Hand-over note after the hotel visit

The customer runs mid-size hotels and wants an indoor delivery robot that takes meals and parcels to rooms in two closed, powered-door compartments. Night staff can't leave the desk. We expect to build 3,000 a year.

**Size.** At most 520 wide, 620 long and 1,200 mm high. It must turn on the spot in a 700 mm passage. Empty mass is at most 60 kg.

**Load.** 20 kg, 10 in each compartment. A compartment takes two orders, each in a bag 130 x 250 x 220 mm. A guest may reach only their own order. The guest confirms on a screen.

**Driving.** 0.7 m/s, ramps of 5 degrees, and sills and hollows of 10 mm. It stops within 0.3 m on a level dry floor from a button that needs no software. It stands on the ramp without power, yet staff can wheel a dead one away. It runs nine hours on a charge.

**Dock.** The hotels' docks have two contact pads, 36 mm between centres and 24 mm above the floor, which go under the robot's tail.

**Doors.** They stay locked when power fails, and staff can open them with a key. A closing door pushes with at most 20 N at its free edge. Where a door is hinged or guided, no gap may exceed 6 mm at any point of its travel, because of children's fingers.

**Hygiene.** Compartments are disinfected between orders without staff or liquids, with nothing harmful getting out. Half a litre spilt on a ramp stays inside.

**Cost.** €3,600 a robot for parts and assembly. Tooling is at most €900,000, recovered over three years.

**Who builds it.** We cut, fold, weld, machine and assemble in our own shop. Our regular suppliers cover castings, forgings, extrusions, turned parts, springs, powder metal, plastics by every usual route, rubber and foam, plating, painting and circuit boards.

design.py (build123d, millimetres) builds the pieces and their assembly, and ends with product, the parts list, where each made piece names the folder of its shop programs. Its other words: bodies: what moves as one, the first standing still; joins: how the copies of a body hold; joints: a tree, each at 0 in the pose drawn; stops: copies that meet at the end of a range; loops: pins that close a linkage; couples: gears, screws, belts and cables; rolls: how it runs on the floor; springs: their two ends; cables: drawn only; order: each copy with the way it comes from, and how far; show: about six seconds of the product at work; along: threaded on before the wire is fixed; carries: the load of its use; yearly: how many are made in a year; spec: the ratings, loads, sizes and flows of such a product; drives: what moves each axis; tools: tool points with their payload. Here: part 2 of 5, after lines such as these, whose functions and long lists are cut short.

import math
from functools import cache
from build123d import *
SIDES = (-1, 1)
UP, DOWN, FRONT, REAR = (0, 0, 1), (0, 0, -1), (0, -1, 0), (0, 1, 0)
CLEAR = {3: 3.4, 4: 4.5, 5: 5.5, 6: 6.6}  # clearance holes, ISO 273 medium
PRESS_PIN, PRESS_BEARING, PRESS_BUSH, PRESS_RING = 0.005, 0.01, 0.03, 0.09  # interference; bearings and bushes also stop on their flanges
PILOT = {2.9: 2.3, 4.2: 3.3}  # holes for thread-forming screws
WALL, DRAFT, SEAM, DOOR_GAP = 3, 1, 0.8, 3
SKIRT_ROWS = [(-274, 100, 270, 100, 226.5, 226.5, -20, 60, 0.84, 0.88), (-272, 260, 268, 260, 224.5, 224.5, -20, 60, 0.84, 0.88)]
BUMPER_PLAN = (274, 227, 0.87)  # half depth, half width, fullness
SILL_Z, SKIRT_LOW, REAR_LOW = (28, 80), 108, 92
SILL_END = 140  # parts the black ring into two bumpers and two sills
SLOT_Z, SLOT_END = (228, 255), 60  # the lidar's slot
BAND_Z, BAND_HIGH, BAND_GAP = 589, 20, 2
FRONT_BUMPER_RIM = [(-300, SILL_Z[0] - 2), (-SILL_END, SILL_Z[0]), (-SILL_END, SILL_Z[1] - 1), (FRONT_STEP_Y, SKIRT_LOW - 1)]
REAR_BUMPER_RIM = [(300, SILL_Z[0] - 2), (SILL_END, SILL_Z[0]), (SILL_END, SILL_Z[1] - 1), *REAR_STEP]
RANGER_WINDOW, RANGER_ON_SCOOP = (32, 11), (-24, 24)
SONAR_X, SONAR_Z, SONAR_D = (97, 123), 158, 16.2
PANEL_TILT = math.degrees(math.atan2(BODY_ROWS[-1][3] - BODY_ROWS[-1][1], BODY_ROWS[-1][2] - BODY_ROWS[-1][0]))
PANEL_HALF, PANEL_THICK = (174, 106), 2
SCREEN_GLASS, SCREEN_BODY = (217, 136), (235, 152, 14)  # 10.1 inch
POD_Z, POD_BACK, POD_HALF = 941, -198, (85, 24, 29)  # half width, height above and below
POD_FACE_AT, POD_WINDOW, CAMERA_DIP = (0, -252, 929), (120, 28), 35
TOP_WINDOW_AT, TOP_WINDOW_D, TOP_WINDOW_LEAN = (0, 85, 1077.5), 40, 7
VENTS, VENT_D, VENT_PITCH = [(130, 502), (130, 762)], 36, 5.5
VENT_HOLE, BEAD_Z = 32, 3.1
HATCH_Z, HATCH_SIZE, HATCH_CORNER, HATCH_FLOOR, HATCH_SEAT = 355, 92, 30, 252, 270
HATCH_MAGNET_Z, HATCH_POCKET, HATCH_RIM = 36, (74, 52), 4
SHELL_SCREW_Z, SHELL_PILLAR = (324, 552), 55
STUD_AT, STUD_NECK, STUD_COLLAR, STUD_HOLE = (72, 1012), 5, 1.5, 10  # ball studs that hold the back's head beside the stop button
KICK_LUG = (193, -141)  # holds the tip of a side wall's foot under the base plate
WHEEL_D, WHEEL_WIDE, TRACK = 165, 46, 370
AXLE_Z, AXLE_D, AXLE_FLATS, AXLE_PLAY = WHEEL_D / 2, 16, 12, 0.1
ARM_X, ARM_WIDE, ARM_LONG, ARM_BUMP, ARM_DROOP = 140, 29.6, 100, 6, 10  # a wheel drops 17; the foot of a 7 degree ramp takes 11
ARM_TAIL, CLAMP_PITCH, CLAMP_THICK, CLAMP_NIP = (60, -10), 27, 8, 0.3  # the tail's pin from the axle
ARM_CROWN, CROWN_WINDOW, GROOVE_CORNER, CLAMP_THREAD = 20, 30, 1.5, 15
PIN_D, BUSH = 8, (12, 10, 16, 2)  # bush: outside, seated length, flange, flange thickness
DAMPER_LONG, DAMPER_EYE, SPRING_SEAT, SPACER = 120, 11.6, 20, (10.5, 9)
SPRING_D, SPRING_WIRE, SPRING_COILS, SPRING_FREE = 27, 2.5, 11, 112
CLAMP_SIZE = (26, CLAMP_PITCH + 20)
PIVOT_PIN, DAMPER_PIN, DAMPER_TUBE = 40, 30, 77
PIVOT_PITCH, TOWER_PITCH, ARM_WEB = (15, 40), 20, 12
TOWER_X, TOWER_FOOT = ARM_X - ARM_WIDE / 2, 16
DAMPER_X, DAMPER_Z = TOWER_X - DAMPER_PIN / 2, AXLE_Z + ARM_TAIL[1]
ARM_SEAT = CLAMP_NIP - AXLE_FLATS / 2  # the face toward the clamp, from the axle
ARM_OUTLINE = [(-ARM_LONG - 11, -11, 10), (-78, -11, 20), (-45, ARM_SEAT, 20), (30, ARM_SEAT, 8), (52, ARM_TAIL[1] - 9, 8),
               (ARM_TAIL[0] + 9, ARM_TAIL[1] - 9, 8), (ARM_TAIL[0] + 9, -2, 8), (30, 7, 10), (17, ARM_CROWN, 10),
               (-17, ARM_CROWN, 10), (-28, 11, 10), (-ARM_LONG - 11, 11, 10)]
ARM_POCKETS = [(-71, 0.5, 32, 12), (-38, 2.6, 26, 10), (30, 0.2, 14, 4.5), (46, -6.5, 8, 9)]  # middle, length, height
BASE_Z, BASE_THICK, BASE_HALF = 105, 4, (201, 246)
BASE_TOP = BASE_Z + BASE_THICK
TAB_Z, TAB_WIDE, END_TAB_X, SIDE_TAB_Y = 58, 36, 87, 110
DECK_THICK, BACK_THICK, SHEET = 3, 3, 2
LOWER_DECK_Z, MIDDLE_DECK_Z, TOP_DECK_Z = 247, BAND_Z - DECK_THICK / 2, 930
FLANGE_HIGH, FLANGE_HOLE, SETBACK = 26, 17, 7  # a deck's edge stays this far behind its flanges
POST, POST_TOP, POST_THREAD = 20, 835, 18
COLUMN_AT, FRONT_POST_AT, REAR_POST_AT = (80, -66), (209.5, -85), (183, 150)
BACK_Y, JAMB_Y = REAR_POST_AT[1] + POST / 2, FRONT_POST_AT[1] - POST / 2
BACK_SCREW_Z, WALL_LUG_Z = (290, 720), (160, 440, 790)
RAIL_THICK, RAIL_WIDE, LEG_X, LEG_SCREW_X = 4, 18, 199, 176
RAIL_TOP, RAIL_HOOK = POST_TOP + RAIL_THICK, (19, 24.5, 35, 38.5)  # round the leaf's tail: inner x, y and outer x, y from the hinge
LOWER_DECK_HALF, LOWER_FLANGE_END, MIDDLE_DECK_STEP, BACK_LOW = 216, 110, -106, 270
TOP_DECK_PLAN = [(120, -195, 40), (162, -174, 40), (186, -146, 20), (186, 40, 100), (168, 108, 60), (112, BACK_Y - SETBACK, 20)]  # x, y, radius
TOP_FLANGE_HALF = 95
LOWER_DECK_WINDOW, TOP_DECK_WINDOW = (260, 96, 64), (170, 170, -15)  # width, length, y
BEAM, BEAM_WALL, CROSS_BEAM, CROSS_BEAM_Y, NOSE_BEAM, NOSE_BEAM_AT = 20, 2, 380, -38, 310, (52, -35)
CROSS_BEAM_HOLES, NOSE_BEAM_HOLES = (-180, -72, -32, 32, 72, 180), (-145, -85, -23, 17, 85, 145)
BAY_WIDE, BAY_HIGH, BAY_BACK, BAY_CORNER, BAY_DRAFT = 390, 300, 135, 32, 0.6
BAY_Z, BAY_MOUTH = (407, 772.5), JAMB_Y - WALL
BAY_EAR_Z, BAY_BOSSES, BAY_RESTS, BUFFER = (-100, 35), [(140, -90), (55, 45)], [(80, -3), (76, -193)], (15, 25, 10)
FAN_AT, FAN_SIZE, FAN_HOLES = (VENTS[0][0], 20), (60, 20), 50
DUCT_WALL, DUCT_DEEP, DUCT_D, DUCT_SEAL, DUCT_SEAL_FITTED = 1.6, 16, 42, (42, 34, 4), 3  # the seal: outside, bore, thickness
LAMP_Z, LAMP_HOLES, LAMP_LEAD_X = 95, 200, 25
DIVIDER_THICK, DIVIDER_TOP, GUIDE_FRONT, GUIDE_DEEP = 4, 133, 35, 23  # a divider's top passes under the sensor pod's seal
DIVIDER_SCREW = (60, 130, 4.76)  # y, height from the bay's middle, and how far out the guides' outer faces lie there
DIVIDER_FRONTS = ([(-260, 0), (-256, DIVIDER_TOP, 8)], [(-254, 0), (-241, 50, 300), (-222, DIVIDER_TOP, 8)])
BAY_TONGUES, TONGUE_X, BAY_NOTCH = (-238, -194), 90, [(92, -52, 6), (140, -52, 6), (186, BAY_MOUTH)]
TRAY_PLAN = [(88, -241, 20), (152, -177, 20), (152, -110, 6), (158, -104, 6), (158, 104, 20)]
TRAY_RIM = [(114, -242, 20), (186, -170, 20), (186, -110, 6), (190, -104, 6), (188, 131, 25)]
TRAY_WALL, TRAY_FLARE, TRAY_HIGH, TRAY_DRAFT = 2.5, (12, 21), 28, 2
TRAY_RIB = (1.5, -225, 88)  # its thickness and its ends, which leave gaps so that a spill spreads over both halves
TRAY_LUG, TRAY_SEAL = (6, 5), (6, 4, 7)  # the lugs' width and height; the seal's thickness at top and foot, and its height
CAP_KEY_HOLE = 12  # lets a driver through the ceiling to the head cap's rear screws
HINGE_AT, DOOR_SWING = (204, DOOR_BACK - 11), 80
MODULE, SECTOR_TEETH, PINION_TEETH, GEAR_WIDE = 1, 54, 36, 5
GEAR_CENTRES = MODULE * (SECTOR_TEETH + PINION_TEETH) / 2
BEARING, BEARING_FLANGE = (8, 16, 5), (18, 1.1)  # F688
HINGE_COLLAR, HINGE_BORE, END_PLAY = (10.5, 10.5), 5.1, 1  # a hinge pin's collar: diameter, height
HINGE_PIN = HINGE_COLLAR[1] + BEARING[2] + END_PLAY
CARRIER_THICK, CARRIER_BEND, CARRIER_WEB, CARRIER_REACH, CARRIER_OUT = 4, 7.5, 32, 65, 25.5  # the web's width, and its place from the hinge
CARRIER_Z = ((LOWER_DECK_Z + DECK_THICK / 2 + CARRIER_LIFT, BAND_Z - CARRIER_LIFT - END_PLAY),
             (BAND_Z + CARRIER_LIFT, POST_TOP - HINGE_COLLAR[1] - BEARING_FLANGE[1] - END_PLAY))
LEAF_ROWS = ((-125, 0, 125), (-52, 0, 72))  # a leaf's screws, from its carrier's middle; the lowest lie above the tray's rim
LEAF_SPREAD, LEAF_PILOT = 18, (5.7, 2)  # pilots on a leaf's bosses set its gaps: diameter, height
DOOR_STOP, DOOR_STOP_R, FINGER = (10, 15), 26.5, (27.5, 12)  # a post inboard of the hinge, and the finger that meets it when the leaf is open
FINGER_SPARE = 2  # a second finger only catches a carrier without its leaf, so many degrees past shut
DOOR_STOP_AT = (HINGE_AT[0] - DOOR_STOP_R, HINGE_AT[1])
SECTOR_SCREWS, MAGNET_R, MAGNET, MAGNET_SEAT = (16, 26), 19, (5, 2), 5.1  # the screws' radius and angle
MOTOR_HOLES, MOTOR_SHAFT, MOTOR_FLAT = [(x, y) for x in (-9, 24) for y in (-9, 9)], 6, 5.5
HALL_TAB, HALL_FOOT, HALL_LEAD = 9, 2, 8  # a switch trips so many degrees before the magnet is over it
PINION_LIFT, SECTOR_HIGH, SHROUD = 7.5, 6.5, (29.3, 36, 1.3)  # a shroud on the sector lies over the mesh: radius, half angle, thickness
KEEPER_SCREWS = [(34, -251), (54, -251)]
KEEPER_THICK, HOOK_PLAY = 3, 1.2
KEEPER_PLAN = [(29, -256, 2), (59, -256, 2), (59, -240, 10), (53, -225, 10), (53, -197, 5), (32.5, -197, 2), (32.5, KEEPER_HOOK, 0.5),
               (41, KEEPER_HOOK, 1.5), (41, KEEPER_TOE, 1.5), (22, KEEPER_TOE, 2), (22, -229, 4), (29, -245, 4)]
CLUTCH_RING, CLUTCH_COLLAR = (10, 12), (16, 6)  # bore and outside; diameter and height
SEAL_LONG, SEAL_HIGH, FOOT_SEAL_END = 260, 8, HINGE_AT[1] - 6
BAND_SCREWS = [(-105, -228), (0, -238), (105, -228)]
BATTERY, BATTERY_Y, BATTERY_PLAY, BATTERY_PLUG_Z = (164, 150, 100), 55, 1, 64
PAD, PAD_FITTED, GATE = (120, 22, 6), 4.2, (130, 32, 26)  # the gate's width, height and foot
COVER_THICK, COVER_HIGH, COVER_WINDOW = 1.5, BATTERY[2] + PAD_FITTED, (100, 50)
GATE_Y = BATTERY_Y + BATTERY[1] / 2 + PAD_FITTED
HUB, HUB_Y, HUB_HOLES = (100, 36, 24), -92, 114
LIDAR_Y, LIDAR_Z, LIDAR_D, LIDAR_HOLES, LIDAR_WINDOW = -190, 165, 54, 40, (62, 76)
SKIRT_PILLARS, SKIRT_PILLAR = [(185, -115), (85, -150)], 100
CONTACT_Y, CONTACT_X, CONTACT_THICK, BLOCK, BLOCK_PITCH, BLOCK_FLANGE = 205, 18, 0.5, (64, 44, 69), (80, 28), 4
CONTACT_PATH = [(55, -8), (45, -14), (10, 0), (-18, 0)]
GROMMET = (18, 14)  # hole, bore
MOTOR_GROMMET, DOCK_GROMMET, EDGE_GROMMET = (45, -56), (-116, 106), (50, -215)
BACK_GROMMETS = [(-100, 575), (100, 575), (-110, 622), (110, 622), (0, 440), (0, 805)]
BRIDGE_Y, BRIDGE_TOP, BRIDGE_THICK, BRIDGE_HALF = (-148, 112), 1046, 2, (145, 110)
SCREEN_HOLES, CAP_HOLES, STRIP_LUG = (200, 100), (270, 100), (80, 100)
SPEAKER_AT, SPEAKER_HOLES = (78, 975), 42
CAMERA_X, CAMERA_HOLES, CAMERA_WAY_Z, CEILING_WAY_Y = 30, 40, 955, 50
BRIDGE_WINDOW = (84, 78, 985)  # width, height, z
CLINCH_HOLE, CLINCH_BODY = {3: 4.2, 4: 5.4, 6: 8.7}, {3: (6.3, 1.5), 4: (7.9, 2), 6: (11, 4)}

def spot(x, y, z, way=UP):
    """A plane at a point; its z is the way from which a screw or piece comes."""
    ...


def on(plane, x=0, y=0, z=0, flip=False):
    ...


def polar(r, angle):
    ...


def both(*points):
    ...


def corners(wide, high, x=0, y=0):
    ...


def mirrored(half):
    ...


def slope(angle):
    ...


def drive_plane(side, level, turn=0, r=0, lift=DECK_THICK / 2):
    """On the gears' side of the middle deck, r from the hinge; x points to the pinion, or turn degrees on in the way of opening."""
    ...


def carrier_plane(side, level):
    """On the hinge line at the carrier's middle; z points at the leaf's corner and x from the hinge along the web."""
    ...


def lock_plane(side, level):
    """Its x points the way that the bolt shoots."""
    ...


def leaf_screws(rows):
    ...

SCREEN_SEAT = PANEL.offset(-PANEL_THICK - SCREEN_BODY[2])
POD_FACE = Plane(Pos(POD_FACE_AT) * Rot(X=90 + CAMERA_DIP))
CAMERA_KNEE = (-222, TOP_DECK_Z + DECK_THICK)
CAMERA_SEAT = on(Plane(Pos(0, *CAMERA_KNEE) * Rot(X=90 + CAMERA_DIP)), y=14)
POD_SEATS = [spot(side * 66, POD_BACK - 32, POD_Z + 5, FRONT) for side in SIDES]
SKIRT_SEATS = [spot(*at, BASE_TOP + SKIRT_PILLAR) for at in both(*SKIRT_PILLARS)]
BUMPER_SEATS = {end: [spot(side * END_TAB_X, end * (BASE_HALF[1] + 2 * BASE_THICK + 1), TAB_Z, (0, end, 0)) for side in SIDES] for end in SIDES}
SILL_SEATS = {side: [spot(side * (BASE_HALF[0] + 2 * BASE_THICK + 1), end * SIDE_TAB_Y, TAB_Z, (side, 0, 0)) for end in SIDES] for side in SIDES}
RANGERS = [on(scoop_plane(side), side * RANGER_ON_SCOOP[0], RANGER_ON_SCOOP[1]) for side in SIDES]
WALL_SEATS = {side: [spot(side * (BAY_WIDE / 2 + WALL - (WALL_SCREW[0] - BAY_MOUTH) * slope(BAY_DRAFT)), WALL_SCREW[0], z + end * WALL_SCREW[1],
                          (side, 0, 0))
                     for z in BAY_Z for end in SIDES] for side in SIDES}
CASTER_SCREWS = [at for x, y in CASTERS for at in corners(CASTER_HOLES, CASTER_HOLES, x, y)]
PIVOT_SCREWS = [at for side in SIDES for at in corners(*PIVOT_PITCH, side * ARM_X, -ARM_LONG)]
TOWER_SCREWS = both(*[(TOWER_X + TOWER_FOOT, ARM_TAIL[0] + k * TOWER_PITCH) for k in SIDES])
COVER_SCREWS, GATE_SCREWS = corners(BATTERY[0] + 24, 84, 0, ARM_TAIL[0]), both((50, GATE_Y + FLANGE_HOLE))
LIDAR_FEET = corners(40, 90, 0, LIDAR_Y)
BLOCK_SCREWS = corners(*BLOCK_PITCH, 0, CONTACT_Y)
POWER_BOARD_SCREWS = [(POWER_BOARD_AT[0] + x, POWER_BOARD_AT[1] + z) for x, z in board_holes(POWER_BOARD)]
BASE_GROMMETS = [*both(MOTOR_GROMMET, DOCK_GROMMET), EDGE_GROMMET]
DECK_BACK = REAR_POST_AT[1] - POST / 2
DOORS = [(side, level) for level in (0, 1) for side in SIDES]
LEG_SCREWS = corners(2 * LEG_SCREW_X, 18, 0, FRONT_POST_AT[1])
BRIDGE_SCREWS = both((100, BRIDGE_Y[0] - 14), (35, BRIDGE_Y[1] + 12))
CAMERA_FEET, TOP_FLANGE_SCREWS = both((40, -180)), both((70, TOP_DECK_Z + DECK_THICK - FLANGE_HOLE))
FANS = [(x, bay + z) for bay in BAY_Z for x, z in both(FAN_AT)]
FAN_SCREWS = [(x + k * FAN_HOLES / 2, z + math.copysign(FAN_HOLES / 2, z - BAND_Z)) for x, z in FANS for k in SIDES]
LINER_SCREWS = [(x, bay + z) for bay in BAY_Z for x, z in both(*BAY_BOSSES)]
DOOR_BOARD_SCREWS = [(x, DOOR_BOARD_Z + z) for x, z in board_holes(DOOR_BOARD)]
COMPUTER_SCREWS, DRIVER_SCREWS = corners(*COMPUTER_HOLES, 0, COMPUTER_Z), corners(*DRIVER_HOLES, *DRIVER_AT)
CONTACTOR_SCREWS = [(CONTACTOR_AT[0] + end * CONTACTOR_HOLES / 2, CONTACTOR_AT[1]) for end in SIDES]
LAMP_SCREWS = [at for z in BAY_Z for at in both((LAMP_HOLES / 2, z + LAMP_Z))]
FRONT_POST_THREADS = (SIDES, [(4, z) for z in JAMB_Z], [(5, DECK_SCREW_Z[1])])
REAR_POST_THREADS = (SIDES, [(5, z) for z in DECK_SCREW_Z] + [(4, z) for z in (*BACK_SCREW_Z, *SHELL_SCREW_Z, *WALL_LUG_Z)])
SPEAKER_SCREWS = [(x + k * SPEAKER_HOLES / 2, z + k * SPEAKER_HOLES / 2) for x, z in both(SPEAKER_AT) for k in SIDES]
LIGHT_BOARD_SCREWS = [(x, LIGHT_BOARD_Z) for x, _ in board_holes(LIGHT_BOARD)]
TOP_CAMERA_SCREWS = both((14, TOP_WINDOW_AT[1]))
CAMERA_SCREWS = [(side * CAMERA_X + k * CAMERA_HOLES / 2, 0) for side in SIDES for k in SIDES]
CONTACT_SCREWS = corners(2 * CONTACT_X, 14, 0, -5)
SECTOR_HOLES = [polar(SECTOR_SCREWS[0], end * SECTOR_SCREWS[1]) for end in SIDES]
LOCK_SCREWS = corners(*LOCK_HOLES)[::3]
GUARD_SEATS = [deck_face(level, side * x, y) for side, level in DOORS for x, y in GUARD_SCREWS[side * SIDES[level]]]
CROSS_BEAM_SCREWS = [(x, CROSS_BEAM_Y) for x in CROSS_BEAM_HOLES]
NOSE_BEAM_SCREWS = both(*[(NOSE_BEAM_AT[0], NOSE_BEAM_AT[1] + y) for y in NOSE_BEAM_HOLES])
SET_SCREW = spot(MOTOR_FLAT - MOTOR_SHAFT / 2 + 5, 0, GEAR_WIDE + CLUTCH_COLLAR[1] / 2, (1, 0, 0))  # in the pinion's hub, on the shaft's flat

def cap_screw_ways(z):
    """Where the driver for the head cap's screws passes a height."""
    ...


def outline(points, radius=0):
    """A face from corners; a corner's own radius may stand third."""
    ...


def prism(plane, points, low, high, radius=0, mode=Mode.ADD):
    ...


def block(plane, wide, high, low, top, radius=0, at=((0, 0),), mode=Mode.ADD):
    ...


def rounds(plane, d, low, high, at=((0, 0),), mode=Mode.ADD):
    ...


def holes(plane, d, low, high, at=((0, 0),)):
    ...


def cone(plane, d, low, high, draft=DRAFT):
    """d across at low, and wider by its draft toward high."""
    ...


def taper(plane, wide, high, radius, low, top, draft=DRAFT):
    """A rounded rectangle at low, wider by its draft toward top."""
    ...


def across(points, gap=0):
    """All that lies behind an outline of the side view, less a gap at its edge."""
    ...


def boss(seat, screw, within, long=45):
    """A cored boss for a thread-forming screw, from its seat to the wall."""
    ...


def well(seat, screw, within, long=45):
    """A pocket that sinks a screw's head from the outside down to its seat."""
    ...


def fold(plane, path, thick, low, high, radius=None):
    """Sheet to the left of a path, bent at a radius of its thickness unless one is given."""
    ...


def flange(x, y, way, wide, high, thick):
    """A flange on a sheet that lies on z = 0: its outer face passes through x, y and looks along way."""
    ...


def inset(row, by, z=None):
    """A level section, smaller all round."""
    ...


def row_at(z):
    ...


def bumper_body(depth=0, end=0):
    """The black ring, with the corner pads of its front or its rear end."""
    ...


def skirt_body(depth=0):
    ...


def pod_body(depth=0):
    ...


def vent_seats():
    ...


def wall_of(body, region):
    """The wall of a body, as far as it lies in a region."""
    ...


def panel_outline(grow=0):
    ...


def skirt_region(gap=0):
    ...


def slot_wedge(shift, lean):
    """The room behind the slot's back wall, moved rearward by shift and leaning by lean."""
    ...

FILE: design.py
def make_skirt():
    with BuildPart() as skirt:
        wall_of(skirt_body, skirt_region())
        add((slot_wedge(-5.4, 1.2) & Solid.make_loft([inset(SKIRT_ROWS[1], 3.5, SLOT_Z[0] - 2), inset(SKIRT_ROWS[1], 4, LOWER_DECK_Z - 4)], True)))
        add(slot_wedge(-1, -1.2) & Solid.make_loft([inset(SKIRT_ROWS[1], 3.2, z) for z in (200, 260)], True), mode=Mode.SUBTRACT)
        add(skirt_region(), mode=Mode.INTERSECT)
        for seat in SKIRT_SEATS:
            well(seat, 4, skirt_body(WALL / 2), 20)
        holes(Plane.XY, LIDAR_D + 3, SLOT_Z[0] - 5, SLOT_Z[0] + 1, [(0, LIDAR_Y)])
        holes(Plane.XZ, SONAR_D, 230, 290, both(*[(x, SONAR_Z) for x in SONAR_X]))
        for seat in RANGERS:
            with BuildSketch(on(seat, y=1.4)):
                SlotOverall(RANGER_WINDOW[0] + 2, RANGER_WINDOW[1] + 3.6)
            extrude(amount=8, dir=UP, both=True, mode=Mode.SUBTRACT)
    return skirt.part


def bumper(edge, seats, end=0, leads=()):
    with BuildPart() as part:
        wall_of(lambda depth=0: bumper_body(depth, end), across(edge) if end else across(edge).split(Plane.YZ))
        for seat in seats:
            well(seat, 4, bumper_body(WALL / 2))
        for x in leads:  # for the safety edge's cable
            holes(spot(x, -BUMPER_PLAN[0], TAB_Z, FRONT), 5, -8, 2)
    return part.part


def make_front_bumper():
    return bumper([*FRONT_BUMPER_RIM, (-300, SKIRT_LOW - 1)], BUMPER_SEATS[-1], -1, leads=EDGE_GROMMET[:1])


def make_rear_bumper():
    return bumper([*REAR_BUMPER_RIM, (300, REAR_LOW)], BUMPER_SEATS[1], 1)


def make_sill():
    return bumper(mirrored([(SILL_END - SEAM, z) for z in SILL_Z]), SILL_SEATS[1])


def make_sensor_pod():
    with BuildPart() as pod:
        add(pod_body())
        add(pod_body(2.5), mode=Mode.SUBTRACT)
        for seat in POD_SEATS:
            boss(seat, 4.2, pod_body(1.2), 60)
        with BuildSketch(POD_FACE):
            SlotOverall(POD_WINDOW[0] - 6, POD_WINDOW[1] - 6)
        extrude(amount=8, dir=FRONT, both=True, mode=Mode.SUBTRACT)
    return pod.part


def make_pod_window():
    with BuildPart() as window:
        block(Plane.XY, *POD_WINDOW, 0, 1, POD_WINDOW[1] / 2)
    return window.part


def make_top_window():
    with BuildPart() as window:
        rounds(Plane.XY, TOP_WINDOW_D, 0, PANEL_THICK)
    return window.part


def make_top_panel():
    with BuildPart() as panel:
        extrude(panel_outline(), PANEL_THICK, dir=UP)
        block(Plane.XY, SCREEN_GLASS[0] + 1, SCREEN_GLASS[1] + 1, 0, PANEL_THICK, 1.5, mode=Mode.SUBTRACT)
    return panel.part


def make_service_cover():
    with BuildPart() as cover:
        add(taper(Plane.XY, HATCH_SIZE, HATCH_SIZE, HATCH_CORNER, 0, 2.5, -3))
        fillet(cover.edges().group_by(Axis.Z)[-1], 1)
        add(taper(Plane.XY, HATCH_SIZE - 1, HATCH_SIZE - 1, HATCH_CORNER, -HATCH_RIM, 0, 2))
        add(taper(Plane.XY, HATCH_SIZE - 4, HATCH_SIZE - 4, HATCH_CORNER - 1.5, -HATCH_RIM, 0, -2), mode=Mode.SUBTRACT)
        seats = [(0, end * HATCH_MAGNET_Z) for end in SIDES]
        for at in seats:
            add(cone(spot(*at, 0), 8.4, -3.5, 0, 2))
        holes(Plane.XY, MAGNET_SEAT, -3.5, -1.5, seats)
        add(taper(spot(0, -HATCH_SIZE / 2, 0), 22, 9, 4, -5, 4), mode=Mode.SUBTRACT)  # finger notch
    return cover.part


def make_vent_cap():
    with BuildPart() as cap:
        with BuildSketch(Plane.XZ):
            r, neck = VENT_D / 2, VENT_HOLE / 2 - 0.05  # a bead on the neck snaps behind the shell
            Polygon((0, 6), (0, 4), (neck - 1.5, 4), (neck - 1.2, -5), (neck - 0.3, -5), (neck + 0.5, -BEAD_Z - 0.3),
                    (neck + 0.5, -BEAD_Z), (neck, -BEAD_Z), (neck, 0), (r, 0), (r - 0.2, 5.4), (r - 0.8, 6), align=None)
        revolve(axis=Axis.Z)
        holes(Plane.XY, 3, 3, 7, [(0, 0)] + [polar(VENT_PITCH * k, 60 * i / k) for k in (1, 2) for i in range(6 * k)])
    return cap.part


# ---- Frame
def make_base_plate():
    (x, y), t, notch = BASE_HALF, BASE_THICK, (TRACK / 2 - WHEEL_WIDE / 2 - 4, WHEEL_D / 2 + 4)
    crown = [(notch[0], -CROWN_WINDOW - 3, 3), (TOWER_X - 2, -CROWN_WINDOW - 3, 3), (TOWER_X - 2, CROWN_WINDOW, 3), (notch[0], CROWN_WINDOW, 3)]
    with BuildPart() as plate:
        prism(Plane.XY, mirrored([(x, -y, 96), (x, -notch[1], 3), (notch[0], -notch[1], 6), *crown, (*notch, 6), (x, notch[1], 3), (x, y, 96)]),
              0, t)
        for seat in (s for seats in (*BUMPER_SEATS.values(), *SILL_SEATS.values()) for s in seats):
            flange(seat.origin.X, seat.origin.Y, seat.z_dir, TAB_WIDE, TAB_Z - BASE_Z - 9, t)
            holes(Plane(seat.origin - (0, 0, BASE_Z), seat.x_dir, seat.z_dir), 4, -t, 0)
        holes(Plane.XY, CLINCH_HOLE[6], 0, t, CASTER_SCREWS)
        holes(Plane.XY, CLEAR[6], 0, t, PIVOT_SCREWS + both(COLUMN_AT, REAR_POST_AT))
        holes(Plane.XY, 4, 0, t, TOWER_SCREWS + COVER_SCREWS + GATE_SCREWS + LIDAR_FEET + BLOCK_SCREWS + both(KICK_LUG))
        holes(Plane.XY, CLEAR[4], 0, t, both(*SKIRT_PILLARS))
        holes(Plane.XY, 3, 0, t, both((HUB_HOLES / 2, HUB_Y)))
        block(Plane.XY, *LIDAR_WINDOW, 0, t, 2, [(0, LIDAR_Y)], Mode.SUBTRACT)
        holes(Plane.XY, GROMMET[0], 0, t, BASE_GROMMETS)
        block(Plane.XY, 36, 40, 0, t, 10, both((DAMPER_X, ARM_TAIL[0])), Mode.SUBTRACT)
    return plate.part


def deck_flanges(half_wide, front, back):
    flange(0, DECK_BACK, REAR, 2 * REAR_POST_AT[0] + POST, FLANGE_HIGH, DECK_THICK)
    holes(Plane.XZ, CLEAR[5], -DECK_BACK, DECK_THICK - DECK_BACK, both((REAR_POST_AT[0], FLANGE_HOLE)))
    for side in SIDES:
        flange(side * half_wide, (front + back) / 2, (side, 0, 0), back - front, FLANGE_HIGH, DECK_THICK)


def make_lower_deck():
    t, step, half = DECK_THICK, FRONT_POST_AT[1] + POST / 2 + 2, LOWER_DECK_HALF
    with BuildPart() as deck:
        extrude(Face(inset(row_at(SLOT_Z[1]), 5, 0)), t, dir=UP)
        prism(Plane.XY, mirrored([(240, -300), (240, step), (half - SETBACK, step, 2), (half - SETBACK, DECK_BACK - SETBACK, 5)]), 0, t,
              mode=Mode.INTERSECT)
        deck_flanges(half, step + 8, LOWER_FLANGE_END)
        holes(Plane.XY, CLEAR[6], 0, t, both(COLUMN_AT, FRONT_POST_AT, DOOR_STOP_AT))
        holes(Plane.XY, 5, 0, t, both(HINGE_AT))
        block(Plane.XY, *LOWER_DECK_WINDOW[:2], 0, t, 20, [(0, LOWER_DECK_WINDOW[2])], Mode.SUBTRACT)  # air for the battery
    return deck.part


def hall_plane(side, level, end):
    """A Hall switch under the magnet's path; y points along its tab, away from the pinion."""
    plane = drive_plane(side, level, end * (DOOR_SWING / 2 + HALL_LEAD), MAGNET_R)
    return Plane(plane.origin, plane.x_dir * (side * SIDES[level] * end), plane.z_dir)


def motor_plane(side, level):
    return drive_plane(side, level, 0, GEAR_CENTRES, -DECK_THICK / 2)


def make_middle_deck():
    t, half, down = DECK_THICK, FRONT_POST_AT[0] - POST / 2, Pos(Z=-MIDDLE_DECK_Z)
    with BuildPart() as deck:
        extrude(Face(inset(row_at(BAND_Z), 6, 0)), t, dir=UP)
        prism(Plane.XY, mirrored([(240, -300), (240, MIDDLE_DECK_STEP), (half - SETBACK, MIDDLE_DECK_STEP, 3),
                                  (half - SETBACK, DECK_BACK - SETBACK)]), 0, t, mode=Mode.INTERSECT)
        deck_flanges(half, JAMB_Y, DECK_BACK - 16)
        holes(Plane.YZ, CLEAR[5], -half, half, [(FRONT_POST_AT[1], FLANGE_HOLE)])
        holes(Plane.XY, HINGE_BORE, 0, t, both(HINGE_AT))
        holes(Plane.XY, CLEAR[4], 0, t, CROSS_BEAM_SCREWS + NOSE_BEAM_SCREWS)
        tapped = GUARD_SEATS + [on(lock_plane(*door), *at) for door in DOORS for at in LOCK_SCREWS]
        holes(Plane.XY, 3, 0, t, [(seat.origin.X, seat.origin.Y) for seat in tapped])
        holes(Plane.XY, CLEAR[3], 0, t, BAND_SCREWS)
        holes(Plane.XY, CLINCH_HOLE[4], 0, t, both(*BAY_RESTS))
        for door in DOORS:
            motor = Plane(down * motor_plane(*door).location)
            holes(motor, 10.2, 0, t)
            holes(motor, CLEAR[3], 0, t, MOTOR_HOLES)
            for end in SIDES:
                hall = Plane(down * hall_plane(*door, end).location)
                holes(hall, 3, -t, 0, [(0, HALL_TAB)])
    return deck.part


def beam(long, screws):
    """A square tube along x; tapping screws go into the wall that lies on the deck."""
    with BuildPart() as tube:
        block(Plane.YZ, BEAM, BEAM, -long / 2, long / 2, at=[(0, BEAM / 2)])
        block(Plane.YZ, BEAM - 2 * BEAM_WALL, BEAM - 2 * BEAM_WALL, -long / 2, long / 2, at=[(0, BEAM / 2)], mode=Mode.SUBTRACT)
        holes(Plane.XY, PILOT[4.2], 0, BEAM_WALL, [(x, 0) for x in screws])
    return tube.part


def make_cross_beam():
    return beam(CROSS_BEAM, CROSS_BEAM_HOLES)


def make_nose_beam():
    return beam(NOSE_BEAM, NOSE_BEAM_HOLES)


def make_top_deck():
    t = DECK_THICK
    with BuildPart() as deck:
        prism(Plane.XY, mirrored(TOP_DECK_PLAN), 0, t)
        flange(0, BACK_Y, REAR, 2 * TOP_FLANGE_HALF, t - FLANGE_HIGH, t)
        holes(Plane.XZ, CLINCH_HOLE[4], -BACK_Y, t - BACK_Y, [(x, z - TOP_DECK_Z) for x, z in TOP_FLANGE_SCREWS])
        holes(Plane.XY, CLEAR[4], 0, t, LEG_SCREWS)
        holes(Plane.XY, CLINCH_HOLE[4], 0, t, BRIDGE_SCREWS + CAMERA_FEET)
        holes(Plane.XY, CAP_KEY_HOLE + 2, 0, t, cap_screw_ways(TOP_DECK_Z + t / 2))
        block(Plane.XY, *TOP_DECK_WINDOW[:2], 0, t, 30, [(0, TOP_DECK_WINDOW[2])], Mode.SUBTRACT)
    return deck.part


def make_top_leg():
    """A Z that stands on the rail over the front post and carries the top deck."""
    high, web, inner = TOP_DECK_Z - RAIL_TOP, LEG_X - FRONT_POST_AT[0], LEG_SCREW_X - FRONT_POST_AT[0]
    with BuildPart() as leg:
        fold(Plane.XZ, [(inner - 8, high - SHEET), (web, high - SHEET), (web, 0), (8, 0)], SHEET, -17, 17)
        fillet(leg.edges().filter_by(Axis.Z).group_by(Axis.X)[-1], 8)
        holes(Plane.XY, CLEAR[6], 0, SHEET)
        holes(Plane.XY, CLINCH_HOLE[4], high - SHEET, high, [(inner, y - FRONT_POST_AT[1]) for _, y in LEG_SCREWS[:2]])
    return leg.part


def make_top_rail():
    """Ties the posts' heads, and hooks round the swing of the leaf's tail to hold the hinge pin and the door stop."""
    (x, y), (near_x, near_y, far_x, far_y), (post_x, post_y), half = HINGE_AT, RAIL_HOOK, REAR_POST_AT, RAIL_WIDE / 2
    edge = LEG_X + RAIL_WIDE
    with BuildPart() as rail:
        prism(Plane.XY, [(x + 7, y - 8, 7), (x + 7, y + 8, 7), (x - near_x, y + 8, 6), (x - near_x, y + near_y, 8), (edge, y + near_y, 4),
                         (edge - 2, post_y + half, 26), (post_x - half, post_y + half, 8), (post_x - half, post_y - half, 8),
                         (LEG_X, post_y - half, 12),
                         (LEG_X, y + far_y, 1), (x - far_x, y + far_y, 18), (x - far_x, y - 8, 7)], 0, RAIL_THICK)
        holes(Plane.XY, CLEAR[6], 0, RAIL_THICK, [FRONT_POST_AT, REAR_POST_AT, DOOR_STOP_AT])
        holes(Plane.XY, 5, 0, RAIL_THICK, [HINGE_AT])
    return rail.part


def make_back_plate():
    half, neck = REAR_POST_AT[0] + POST / 2, TOP_FLANGE_HALF
    with BuildPart() as plate:
        prism(Plane.XY, mirrored([(half, BACK_LOW, 5), (half, POST_TOP, 5), (neck + 30, POST_TOP + 10, 20), (neck, TOP_DECK_Z - 3, 5)]), 0,
              BACK_THICK)
        posts = both(*[(REAR_POST_AT[0], z) for z in (*BACK_SCREW_Z, *SHELL_SCREW_Z, *WALL_LUG_Z[1:])])
        holes(Plane.XY, CLEAR[4], 0, BACK_THICK, posts + FAN_SCREWS + LINER_SCREWS + TOP_FLANGE_SCREWS)
        holes(Plane.XY, 3, 0, BACK_THICK, POWER_BOARD_SCREWS + DOOR_BOARD_SCREWS + COMPUTER_SCREWS + DRIVER_SCREWS + CONTACTOR_SCREWS)
        holes(Plane.XY, 10, 0, BACK_THICK, LAMP_SCREWS)  # the lamps' screws come out through these
        holes(Plane.XY, FAN_SIZE[0] - 4, 0, BACK_THICK, FANS)
        holes(Plane.XY, GROMMET[0], 0, BACK_THICK, BACK_GROMMETS)
    return plate.part


def post_section():
    """20 x 20 profile: a tube, a cross that takes the side threads, and a port for M6."""
    with BuildSketch() as section:
        RectangleRounded(POST, POST, 1.5)
        Circle(2.5, mode=Mode.SUBTRACT)
        with Locations(*corners(12, 12)):
            RectangleRounded(4, 4, 1, mode=Mode.SUBTRACT)
    return section.sketch


def post(low, top, ends, from_front=(), from_side=()):
    with BuildPart() as bar:
        extrude(post_section(), top - low)
        for end in ends:
            holes(spot(0, 0, top - low, DOWN) if end > 0 else Plane.XY, 6, 0, POST_THREAD)
        for plane, threads in ((Plane.XZ, from_front), (Plane.YZ, from_side)):
            for d, z in threads:
                holes(plane, d, -POST, POST, [(0, z - low)])
    return bar.part


def make_column():
    return post(BASE_TOP, LOWER_DECK_Z, SIDES)


def make_front_post():
    return post(LOWER_DECK_Z + DECK_THICK, POST_TOP, *FRONT_POST_THREADS)


def make_rear_post():
    return post(BASE_TOP, POST_TOP, *REAR_POST_THREADS)

def make_battery_cover():
    """A tunnel on four feet, open to the rear; a lip at the front stops the pack."""
    t, half, wide, high = COVER_THICK, BATTERY[1] / 2, (BATTERY[0] + BATTERY_PLAY) / 2, COVER_HIGH
    with BuildPart() as cover:
        fold(Plane.XZ, [(-wide, 6), (-wide, high), (wide, high), (wide, 6)], t, 6 - half, half - 6)
        fold(Plane.YZ, [(-half, high - 30), (-half, high), (0, high)], t, 6 - wide, wide - 6)
        for x, y in COVER_SCREWS:
            fold(spot(0, y - BATTERY_Y, 0, FRONT).rotated((0, 0, 180 * (x > 0))), [(-wide - 18, 0), (-wide, 0), (-wide, 10)], t, -15, 15)
        holes(Plane.XY, CLEAR[4], 0, t, [(x, y - BATTERY_Y) for x, y in COVER_SCREWS])
        block(Plane.YZ, *COVER_WINDOW, -wide - t, wide + t, 10, [(0, high / 2)], Mode.SUBTRACT)  # air
    return cover.part


def make_battery_gate():
    wide, high, foot = GATE
    with BuildPart() as gate:
        fold(Plane.YZ, [(0, high), (0, 0), (foot, 0)], SHEET, -wide / 2, wide / 2)
        fillet(gate.edges().filter_by(Axis.Y).group_by(Axis.Z)[-1] + gate.edges().filter_by(Axis.Z).group_by(Axis.Y)[-1], 4)
        holes(Plane.XY, CLEAR[4], 0, SHEET, [(x, y - GATE_Y) for x, y in GATE_SCREWS])
    return gate.part


def make_battery_pad():
    with BuildPart() as pad:
        block(Plane.XY, *PAD[:2], 0, PAD[2], 5)
    return pad.part


def make_lidar_bracket():
    """A hat that goes up through the base plate."""
    high, half = LIDAR_Z - BASE_Z, 33
    with BuildPart() as bracket:
        fold(Plane.YZ, [(-half - 19, 0), (-half, 0), (-half, high), (half, high), (half, 0), (half + 19, 0)], SHEET, -30, 30)
        holes(Plane.XY, CLEAR[4], 0, SHEET, [(x, y - LIDAR_Y) for x, y in LIDAR_FEET])
        holes(Plane.XY, CLEAR[3], high, high + SHEET, corners(LIDAR_HOLES, LIDAR_HOLES))
    return bracket.part


def on_slope(y=None, z=None):
    """The point of the screen's seat that has this y or z."""
    origin = SCREEN_SEAT.origin
    return (y, origin.Z + (y - origin.Y) * slope(PANEL_TILT)) if z is None else (origin.Y + (z - origin.Z) / slope(PANEL_TILT), z)


def make_screen_bridge():
    (front, rear), t, foot = BRIDGE_Y, BRIDGE_THICK, TOP_DECK_Z + DECK_THICK + BRIDGE_THICK
    knee, wall = on_slope(z=BRIDGE_TOP), spot(0, rear, 0, FRONT)
    with BuildPart() as bridge:
        fold(Plane.YZ, [(rear + 20, foot), (rear, foot), (rear, BRIDGE_TOP), knee, on_slope(front), (front, foot), (front - 22, foot)], t,
             -BRIDGE_HALF[1], BRIDGE_HALF[1])
        block(SCREEN_SEAT, 2 * BRIDGE_HALF[0], CAP_HOLES[1] + 20, -t, 0, 8)
        block(SCREEN_SEAT, 160, 80, -t, 0, 10, mode=Mode.SUBTRACT)
        holes(SCREEN_SEAT, CLEAR[3], -t, 0, corners(*SCREEN_HOLES))
        holes(SCREEN_SEAT, CLEAR[4], -t, 0, corners(*CAP_HOLES))
        holes(Plane.XY, CLEAR[4], foot - t, foot, BRIDGE_SCREWS)
        holes(Plane.XY, CLINCH_HOLE[4], BRIDGE_TOP - t, BRIDGE_TOP, both(STRIP_LUG))
        holes(Plane.XY, CLINCH_HOLE[3], BRIDGE_TOP - t, BRIDGE_TOP, TOP_CAMERA_SCREWS)
        block(wall, *BRIDGE_WINDOW[:2], 0, t, 8, [(0, BRIDGE_WINDOW[2])], Mode.SUBTRACT)  # stop button and cables
        block(spot(0, front, CAMERA_WAY_Z, REAR), 80, 14, 0, t, 7, mode=Mode.SUBTRACT)  # the cameras' cables
        holes(Plane.XY, 12, BRIDGE_TOP - t, BRIDGE_TOP, [(0, CEILING_WAY_Y)])
        holes(wall, 42, 0, t, both(SPEAKER_AT))
        holes(wall, STUD_HOLE, 0, t, both(STUD_AT))
        holes(wall, CLINCH_HOLE[3], 0, t, SPEAKER_SCREWS + LIGHT_BOARD_SCREWS)
    return bridge.part


def make_camera_bracket():
    (y, z), tip = CAMERA_KNEE, on(CAMERA_SEAT, y=8).origin
    with BuildPart() as bracket:
        block(Plane.XY, 156, 20, z, z + SHEET, 2, [(0, POD_BACK + 16)])
        fold(Plane.YZ, [(tip.Y, tip.Z), (y, z), (POD_BACK + 12, z)], SHEET, -57, 57)
        for seat in POD_SEATS:
            fold(Plane.YZ, [(seat.origin.Y, seat.origin.Z + 6), (seat.origin.Y, z), (POD_BACK + 12, z)], SHEET, seat.origin.X - 6, seat.origin.X + 6)
            holes(seat, CLEAR[4], -SHEET, 0)
        holes(CAMERA_SEAT, CLEAR[3], -SHEET, 0, CAMERA_SCREWS)
        holes(Plane.XY, CLEAR[4], z, z + SHEET, CAMERA_FEET)
        block(CAMERA_SEAT, 12, 7, -SHEET, 0, 2, both((CAMERA_X, 0)), Mode.SUBTRACT)  # the cameras' plugs
    return bracket.part


# ---- Suspension
def arm_casting():
    """The arm as it leaves the die; the axle is its origin and the die opens along x."""
    half = ARM_WIDE / 2
    with BuildPart() as arm:
        extrude(Plane.YZ * outline(ARM_OUTLINE), half, taper=1.5)
        for y, z, long, high in ARM_POCKETS:
            pocket = taper(on(Plane.YZ, y, z), long - 1, high - 1, 1.5, ARM_WEB / 2, half + 1, 3)
            add(pocket.fillet(1, pocket.edges().group_by(Axis.X)[0]), mode=Mode.SUBTRACT)
        add(cone(on(Plane.YZ, -ARM_LONG), BUSH[0] - 3.6, 0, half + 1, 2.5), mode=Mode.SUBTRACT)
        add(cone(on(Plane.YZ, *ARM_TAIL), 3.6, 0, half + 1, 2), mode=Mode.SUBTRACT)
        add(taper(on(Plane.YZ, 0, -5), AXLE_D - 3.6, AXLE_FLATS + 6.4, 1.5, 0, half + 1, 2.5), mode=Mode.SUBTRACT)
        mirror(about=Plane.YZ)
    return arm.part


def make_swing_arm():
    with BuildPart() as arm:
        add(arm_casting())
        block(Plane.YZ, AXLE_D + AXLE_PLAY, 2 * AXLE_FLATS, -ARM_WIDE, ARM_WIDE, GROOVE_CORNER, [(0, -AXLE_FLATS / 2)], Mode.SUBTRACT)
        holes(Plane.YZ, BUSH[0] - PRESS_BUSH, -ARM_WIDE, ARM_WIDE, [(-ARM_LONG, 0)])
        holes(Plane.YZ, 6, -ARM_WIDE, ARM_WIDE, [ARM_TAIL])
        holes(Plane.XY, 5, -10, ARM_SEAT + CLAMP_THREAD, [(0, end * CLAMP_PITCH / 2) for end in SIDES])
        for side in SIDES:  # lead-in for the bushes
            add(cone(spot(side * ARM_WIDE / 2, -ARM_LONG, 0, (side, 0, 0)), BUSH[0] - PRESS_BUSH, -0.5, 0.5, 45), mode=Mode.SUBTRACT)
    return arm.part


def make_axle_clamp():
    with BuildPart() as clamp:
        block(Plane.XY, *CLAMP_SIZE, 0, CLAMP_THICK, 4)
        holes(Plane.XY, CLEAR[5], 0, CLAMP_THICK, [(0, end * CLAMP_PITCH / 2) for end in SIDES])
    return clamp.part


def make_pivot_bracket():
    """Its origin lies on the pivot."""
    t, top, half = DECK_THICK, BASE_Z - AXLE_Z - DECK_THICK, PIVOT_PIN / 2 - DECK_THICK
    with BuildPart() as bracket:
        fold(Plane.XZ, [(-half, -11), (-half, top), (half, top), (half, -11)], t, -30, 30)
        fillet(bracket.edges().filter_by(Axis.X).group_by(Axis.Z)[0], 20)
        holes(Plane.YZ, PIN_D + 0.1, -PIVOT_PIN, PIVOT_PIN)
        holes(Plane.XY, CLINCH_HOLE[6], top, top + t, corners(*PIVOT_PITCH))
    return bracket.part


def make_damper_tower():
    t, pin = BASE_THICK, DAMPER_Z + DAMPER_LONG - BASE_TOP
    with BuildPart() as tower:
        fold(Plane.XZ, [(0, pin + 11), (0, 0), (TOWER_FOOT + 10, 0)], t, -30, 30)
        prism(Plane.YZ, mirrored([(30, -1), (30, 22, 10), (10, pin + 11, 8)]), -1, 40, mode=Mode.INTERSECT)
        holes(Plane.YZ, 6.2, 0, t, [(0, pin)])
        holes(Plane.XY, CLEAR[4], 0, t, [(TOWER_FOOT, k * TOWER_PITCH) for k in SIDES])
    return tower.part


def make_suspension_spring():
    with BuildPart() as spring:
        rounds(Plane.XY, SPRING_D, 0, DAMPER_LONG - 2 * SPRING_SEAT)
        holes(Plane.XY, SPRING_D - 2 * SPRING_WIRE, 0, DAMPER_LONG)
    return spring.part


def block_body(depth=0):
    return taper(Plane.XY, BLOCK[0] - 2 * depth, BLOCK[1] - 2 * depth, 6 - depth, depth - BLOCK[2], depth)


def make_contact_block():
    """An insulating cup that hangs under the base plate."""
    with BuildPart() as cup:
        add(block_body())
        block(Plane.XY, BLOCK_PITCH[0] + 12, BLOCK[1] + 6, -BLOCK_FLANGE, 0, 5)
        add(block_body(2.5), mode=Mode.SUBTRACT)
        for at in CONTACT_SCREWS:
            add(cone(spot(*at, 9 - BLOCK[2], DOWN), 6, 0, 7))
            add(cone(spot(*at, 9 - BLOCK[2], DOWN), PILOT[2.9] - 0.1, 0, 9, 0.6), mode=Mode.SUBTRACT)
        holes(Plane.XY, CLEAR[4], -BLOCK_FLANGE, 0, corners(*BLOCK_PITCH))
    return cup.part


def make_charging_contact():
    with BuildPart() as contact:
        fold(Plane.YZ, CONTACT_PATH, CONTACT_THICK, -8, 8, 3 * CONTACT_THICK)
        holes(Plane.XY, 3.2, -1, 0, [(0, y) for _, y in CONTACT_SCREWS[:2]])
    return contact.part


# ---- Bays
def bay_half(y):
    """Half the bay's inside height."""
    return BAY_HIGH / 2 - (y - BAY_MOUTH) * slope(BAY_DRAFT)


@cache
def bay_body(out=0):
    """The room of a bay, or out more all round; its middle lies at z = 0."""
    less = BAY_HIGH - 2 * bay_half(BAY_BACK + out) - 2 * out
    with BuildPart() as body:
        add(taper(spot(0, BAY_BACK + out, 0, FRONT), BAY_WIDE - less, BAY_HIGH - less, BAY_CORNER + out, 0, 440 - 2 * out, BAY_DRAFT))
        fillet(body.edges().group_by(Axis.Y)[-1], BAY_CORNER - 4 + out)
    return body.part


def bay_region(gap=0):
    """The walls end at the jambs; the tongues of floor and ceiling run on ahead of them."""
    (x0, y0, r), (x1, y1, _), (x2, y2) = BAY_NOTCH
    rear = [(x0 - gap, y0 + gap, r), (x1, y1 + gap, r), (x2, y2 + gap), (260, y2 + gap), (260, 200)]
    return [Solid.extrude(outline(mirrored([(TONGUE_X - gap, end + gap, 10), *rear])), (0, 0, 200 * way)) for end, way in zip(BAY_TONGUES, SIDES)]


def liner_holes():
    """Drilled after moulding: the seats of the side walls' screws, and the ways to the head cap's."""
    walls = [Plane(seat.origin - (0, 0, BAY_Z[0]), seat.x_dir, seat.z_dir) for side in SIDES for seat in WALL_SEATS[side][:2]]
    keys = [Plane(Pos(x, y, bay_half(y) + WALL) * Rot(X=-BAY_DRAFT)) for x, y in cap_screw_ways(BAY_Z[1] + BAY_HIGH / 2)[1::2]]
    return {CLEAR[4]: walls, CAP_KEY_HOLE: keys}


def liner_moulding():
    with BuildPart() as liner:
        add(bay_region())
        add(bay_body(WALL), mode=Mode.INTERSECT)
        for x, z in both(*[(FRONT_POST_AT[0] - 2.5, z) for z in BAY_EAR_Z]):
            block(spot(x, JAMB_Y, z, FRONT), 23, 22, 0, WALL, 2)
        add(bay_body(), mode=Mode.SUBTRACT)
        holes(spot(0, JAMB_Y, 0, FRONT), CLEAR[4], 0, WALL, both(*[(FRONT_POST_AT[0], z) for z in BAY_EAR_Z]))
        for x, z in both(*BAY_BOSSES):
            seat = spot(x, BACK_Y, z, FRONT)
            add(cone(seat, 7.6, 0, BACK_Y - BAY_BACK - 1, 0.6) - cone(seat, PILOT[4.2], 0, BACK_Y - BAY_BACK - WALL, -0.5))
        for side in SIDES:  # guides for the divider, under the ceiling and on the back
            ribs = [spot(side * (DIVIDER_THICK / 2 + 1.9), y, bay_half(y) + 1, FRONT) * outline(mirrored([(wide / 2, -high), (wide / 2, 0)]))
                    for y, wide, high in ((BAY_BACK - 2, 3.2, GUIDE_DEEP + 3), (GUIDE_FRONT, 1.2, GUIDE_DEEP))]
            add(loft(ribs, mode=Mode.PRIVATE) & bay_body(WALL / 2))
            add(taper(spot(side * (DIVIDER_THICK / 2 + 1.4), BAY_BACK - 26, -25, REAR), 1.6, 180, 0, 0, 27, 0.6))
        for size in ((40, 2.4), (2.4, 40)):  # a cross that props the back wall
            add(taper(spot(0, BACK_Y, 0, FRONT), *size, 0, 0, BACK_Y - BAY_BACK - 1, BAY_DRAFT))
        back = spot(0, BAY_BACK + WALL, 0, FRONT)
        block(back, 4, 44, 0, WALL, 2, [(x + 8 * k, z) for x, z in both(FAN_AT) for k in range(-2, 3)], Mode.SUBTRACT)
        holes(back, CLEAR[3], 0, WALL, both((LAMP_HOLES / 2, LAMP_Z)))
        holes(back, 10, 0, WALL, [(LAMP_LEAD_X, LAMP_Z)])
        reach = BAY_BACK + WALL + FAN_SIZE[1] + 0.2 - BACK_Y  # collars lead the air into the fans
        rounds(back, FAN_SIZE[0], reach, 0, both(FAN_AT))
        holes(back, FAN_SIZE[0] - 3.6, reach, 0, both(FAN_AT))
    return liner.part


def make_bay_liner():
    with BuildPart() as liner:
        add(liner_moulding())
        for d, seats in liner_holes().items():
            for seat in seats:
                holes(seat, d, -WALL - 1, 1)
        holes(Plane.YZ, CLEAR[4], -8, 8, [DIVIDER_SCREW[:2]])  # across the divider's guides
    return liner.part


def tray_plane(level):
    """On a bay's floor, which falls toward the doors."""
    return Plane(Pos(Z=BAY_Z[level] - bay_half(0)) * Rot(X=BAY_DRAFT))


def tray_section(plan, depth, z):
    edge = outline(mirrored(plan)).outer_wire()
    return Pos(Z=z) * (edge.offset_2d(-depth) if depth else edge)


@cache
def tray_body(depth=0):
    (knee, brim), lean, lift = TRAY_FLARE, slope(TRAY_DRAFT), 0.8 * depth
    levels = [(TRAY_PLAN, depth), (TRAY_PLAN, knee + lift), (TRAY_RIM, brim + lift), (TRAY_RIM, TRAY_HIGH)]
    with BuildPart() as body:
        add(Solid.make_loft([tray_section(plan, depth + (TRAY_HIGH - z) * lean, z) for plan, z in levels], True))
        fillet(body.edges().group_by(Axis.Z)[0], 4.5 - depth)
    return body.part


def make_spill_tray():
    """It holds 2.5 litres, or 0.7 on a ramp, and lifts out to be washed; the divider stands on its rib, between two lugs on the rim."""
    front, (thick, start, end) = TRAY_RIM[0][1], TRAY_RIB
    with BuildPart() as tray:
        add(tray_body())
        add(tray_body(TRAY_WALL), mode=Mode.SUBTRACT)
        add(taper(spot(0, (start + end) / 2, TRAY_HIGH, DOWN), thick, end - start, 0, 0, TRAY_HIGH, 0.6) & tray_body(TRAY_WALL / 2))
        for at in both(((DIVIDER_THICK + TRAY_LUG[0]) / 2 + 0.3, front + TRAY_WALL / 2)):
            add(taper(spot(*at, TRAY_HIGH), TRAY_LUG[0], TRAY_WALL - 0.4, 0, 0, TRAY_LUG[1], -TRAY_DRAFT))
    return tray.part


def duct_sizes(level):
    """From a fan to its vent: up, and rearward from the back plate."""
    vent = vent_seats()[level].origin
    return vent.Z - BAY_Z[level] - FAN_AT[1], vent.Y - WALL - DUCT_SEAL_FITTED - BACK_Y - BACK_THICK


def duct_body(level, depth=0):
    """A hood over the fan, and a pipe from it to the vent; y points up."""
    rise, long = duct_sizes(level)
    with BuildPart() as body:
        with BuildSketch():
            SlotCenterPoint((0, (rise - math.copysign(5, rise)) / 2), (0, 0), FAN_SIZE[0] - 2 * depth)
        extrude(amount=DUCT_DEEP - depth, taper=2)
        fillet(body.edges().group_by(Axis.Z)[-1], 2.4 - depth)
        add(cone(spot(0, rise, long, DOWN), DUCT_D - 2 * depth, depth, long - 1))
    return body.part


def duct(level):
    rise, long = duct_sizes(level)
    ears = both((FAN_HOLES / 2, SIDES[level] * FAN_HOLES / 2))
    with BuildPart() as part:
        add(duct_body(level))
        block(Plane.XY, FAN_HOLES + 12, 14, 0, SHEET, 5, [(0, ears[0][1])])
        add(duct_body(level, DUCT_WALL), mode=Mode.SUBTRACT)
        holes(Plane.XY, VENT_HOLE - 2, long - DUCT_WALL, long, [(0, rise)])
        holes(Plane.XY, CLEAR[4], 0, SHEET, ears)
    return part.part


def make_lower_duct():
    return duct(0)


def make_upper_duct():
    return duct(1)


def make_duct_seal():
    with BuildPart() as seal:
        rounds(Plane.XY, DUCT_SEAL[0], 0, DUCT_SEAL[2])
        holes(Plane.XY, DUCT_SEAL[1], 0, DUCT_SEAL[2])
    return seal.part


def divider(level):
    """Its x runs rearward and its y upward; it slides on the tray's rib and between the liner's ribs."""
    back, ((nose, _), *front) = BAY_BACK - 1, DIVIDER_FRONTS[level]
    foot = [(y, TRAY_HIGH - bay_half(y), 4) for y in (nose, back)]
    with BuildPart() as sheet:
        prism(Plane.XY, [*front[::-1], *foot, (back, LAMP_Z - 14), (back - 14, LAMP_Z - 14, 3), (back - 14, LAMP_Z + 14, 3), (back, LAMP_Z + 14),
                         (back, DIVIDER_TOP, 20)], 0, DIVIDER_THICK)
        block(Plane.XY, 10, 70, 0, DIVIDER_THICK, 5, [(nose + 36, 0)], Mode.SUBTRACT)  # finger grip
        block(Plane.XY, 6, 16, 0, DIVIDER_THICK, 3, [(DIVIDER_SCREW[0], DIVIDER_SCREW[1] + 5)], Mode.SUBTRACT)  # notch for its screw
    return sheet.part


def make_lower_divider():
    return divider(0)


def make_upper_divider():
    return divider(1)


def seal_ring():
    """The plan of the foam behind the leaves' feet."""
    return Face(inset(row_at(SLOT_Z[1]), WALL - 2, 0), [inset(row_at(SLOT_Z[1]), WALL + 6, 0)])


def make_door_seal():
    """A foam bow behind the foot of a pair of leaves; its origin is the middle of their outer face."""
    with BuildPart() as seal:
        with BuildSketch():
            add(Pos(Y=-row_at(SLOT_Z[1])[0]) * seal_ring())
            Rectangle(SEAL_LONG, 100, mode=Mode.INTERSECT)
        extrude(amount=SEAL_HIGH, dir=UP)
    return seal.part


# ---- Door drives
def sector_plane(side, level):
    """On the carrier's arm, with z toward the middle deck and x through the middle tooth."""
    plane = drive_plane(side, level, -DOOR_SWING / 2)
    return Plane((plane.origin.X, plane.origin.Y, CARRIER_Z[level][1 - level]), plane.x_dir, -plane.z_dir)


def carrier(level):
    """A C of sheet steel: the hinge line is its y, and the web lies across z. Both arms are alike, so that it serves left and right."""
    t, half, out = CARRIER_THICK, (CARRIER_Z[level][1] - CARRIER_Z[level][0]) / 2, CARRIER_OUT
    near, far = CARRIER_REACH - CARRIER_WEB / 2, CARRIER_REACH + CARRIER_WEB / 2
    screws = [carrier_plane(1, level).to_local_coords(on(sector_plane(1, level), *at).origin) for at in SECTOR_HOLES]
    beside = math.degrees(math.asin((DOOR_STOP[0] + FINGER[1]) / 2 / DOOR_STOP_R))
    shut, opened = beside + FINGER_SPARE - 45, -45 - beside - DOOR_SWING
    with BuildPart() as part:
        fold(Plane.YZ, [(half, 6), (half, out), (-half, out), (-half, 6)], t, near, far, CARRIER_BEND)
        for end in SIDES:
            with BuildSketch(Plane.XZ.offset(end * (half - t / 2))):
                Circle(SECTOR_SCREWS[0] + 5)
                add(outline([(0, 0), polar(80, shut), polar(80, opened)]), mode=Mode.INTERSECT)
                Circle(11.5)
                add(outline([(0, -0.5), (far, -0.5, 4), (far, 11.5), (0, 11.5)]))
                for angle in (shut, opened):
                    with Locations(Rot(Z=angle) * Pos(FINGER[0] / 2, 0)):
                        RectangleRounded(*FINGER, 2)
            extrude(amount=t / 2, both=True)
        holes(Plane.XZ, BEARING[1] - PRESS_BEARING, -half, half)
        for end in SIDES:  # lead-in for the bearings
            add(cone(spot(0, end * half, 0, (0, end, 0)), BEARING[1] - PRESS_BEARING, -0.3, 0.3, 45), mode=Mode.SUBTRACT)
        holes(Plane.XZ, 3, -half, half, [(p.X, p.Z) for p in screws])
        pattern = leaf_screws(sorted({end * z for z in LEAF_ROWS[level] for end in SIDES}, key=abs))
        middle, *outer = pattern[::2]  # a hole and slots take the leaf's pilots
        holes(Plane.XY, LEAF_PILOT[0] + 0.2, out - t, out, [middle])
        block(Plane.XY, LEAF_PILOT[0] + 0.2, LEAF_PILOT[0] + 1, out - t, out, LEAF_PILOT[0], outer, Mode.SUBTRACT)
        holes(Plane.XY, CLEAR[5], out - t, out, pattern[1::2])
    return part.part


def make_lower_carrier():
    return carrier(0)


def make_upper_carrier():
    return carrier(1)


def gear_face(teeth, backlash=0.15):
    """Involute teeth of 20 degrees, each flank one arc; a tooth lies on +x."""
    pitch = MODULE * teeth / 2
    base, root, tip = pitch * math.cos(math.radians(20)), pitch - 1.25 * MODULE, pitch + MODULE

    def half(r):
        angles = [math.acos(min(base / radius, 1)) for radius in (pitch, r)]
        return math.degrees((math.pi * MODULE / 2 - backlash) / (2 * pitch) + math.tan(angles[0]) - angles[0] - math.tan(angles[1]) + angles[1])

    edges = []
    for k in range(teeth):
        a, b = 360 * k / teeth, 360 * (k + 1) / teeth
        up, down = ([polar(r, a + end * half(r)) for r in (root, pitch, tip)] for end in SIDES)
        edges += [Edge.make_three_point_arc(*up), Edge.make_line(up[2], down[2]), Edge.make_three_point_arc(*down[::-1]),
                  Edge.make_line(down[0], polar(root, b - half(root)))]
    return Face(Wire(edges))


def make_door_sector():
    spread, rim = 7 * 360 / SECTOR_TEETH - 180 / SECTOR_TEETH, MODULE * SECTOR_TEETH / 2 - 3.5
    with BuildPart() as sector:
        extrude(gear_face(SECTOR_TEETH), SECTOR_HIGH, dir=UP)
        prism(Plane.XY, [(0, 0), polar(50, -spread), polar(50, spread)], 0, SECTOR_HIGH, mode=Mode.INTERSECT)
        add(cone(Plane.XY, 2 * rim, GEAR_WIDE / 2, SECTOR_HIGH + 1), mode=Mode.SUBTRACT)
        prism(Plane.XY, [polar(11, -110), polar(rim + 1, -spread), polar(rim + 1, spread), polar(11, 110)], 0, GEAR_WIDE / 2)
        rounds(Plane.XY, 24, 0, GEAR_WIDE / 2)
        with BuildSketch():
            Circle(SHROUD[0])
            add(outline([(0, 0), polar(50, -SHROUD[1]), polar(50, SHROUD[1])]), mode=Mode.INTERSECT)
        extrude(amount=SHROUD[2])
        rounds(Plane.XY, MAGNET[0] + 2.6, 0, SECTOR_HIGH, [(MAGNET_R, 0)])
        holes(Plane.XY, MAGNET_SEAT, SECTOR_HIGH - MAGNET[1], SECTOR_HIGH, [(MAGNET_R, 0)])
        holes(Plane.XY, BEARING_FLANGE[0] + 0.2, 0, SECTOR_HIGH)
        holes(Plane.XY, CLEAR[3], 0, SECTOR_HIGH, SECTOR_HOLES)
    return sector.part


def d_shaft(d, low, high, mode=Mode.ADD):
    with BuildSketch(Plane.XY.offset(low)) as shaft:
        Circle(d / 2)
        with Locations((MOTOR_FLAT + (d - MOTOR_SHAFT) / 2, 0)):
            Rectangle(MOTOR_SHAFT, MOTOR_SHAFT, mode=Mode.SUBTRACT)
    extrude(shaft.sketch, high - low, mode=mode)


def make_door_pinion():
    with BuildPart() as pinion:
        extrude(gear_face(PINION_TEETH), GEAR_WIDE, dir=UP)
        holes(Plane.XY, CLUTCH_RING[1], 0, GEAR_WIDE)
    return pinion.part


def hub_blank():
    """As it leaves the press."""
    top = GEAR_WIDE + CLUTCH_COLLAR[1]
    with BuildPart() as hub:
        rounds(Plane.XY, CLUTCH_RING[0], 0, GEAR_WIDE)
        rounds(Plane.XY, CLUTCH_COLLAR[0], GEAR_WIDE, top)
        d_shaft(MOTOR_SHAFT + 0.05, 0, top, Mode.SUBTRACT)
    return hub.part


def make_pinion_hub():
    with BuildPart() as hub:
        add(hub_blank())
        holes(SET_SCREW, 3, -5, 1)
    return hub.part


def make_hinge_pin():
    """A stub that is pushed into its bearing on the bench; an M5 screw through it draws its collar onto deck or rail."""
    with BuildPart() as pin:
        rounds(Plane.XY, HINGE_COLLAR[0], 0, HINGE_COLLAR[1])
        rounds(Plane.XY, BEARING[0] + PRESS_PIN, HINGE_COLLAR[1], HINGE_PIN)
        chamfer(pin.edges().group_by(Axis.Z)[-1], 0.3)
        holes(Plane.XY, HINGE_BORE, 0, HINGE_PIN)
    return pin.part


def make_keeper():
    with BuildPart() as keeper:
        prism(Plane.XY, KEEPER_PLAN, -KEEPER_THICK / 2, KEEPER_THICK / 2)
        holes(Plane.XY, 3, -KEEPER_THICK, KEEPER_THICK, KEEPER_SCREWS)
    return keeper.part
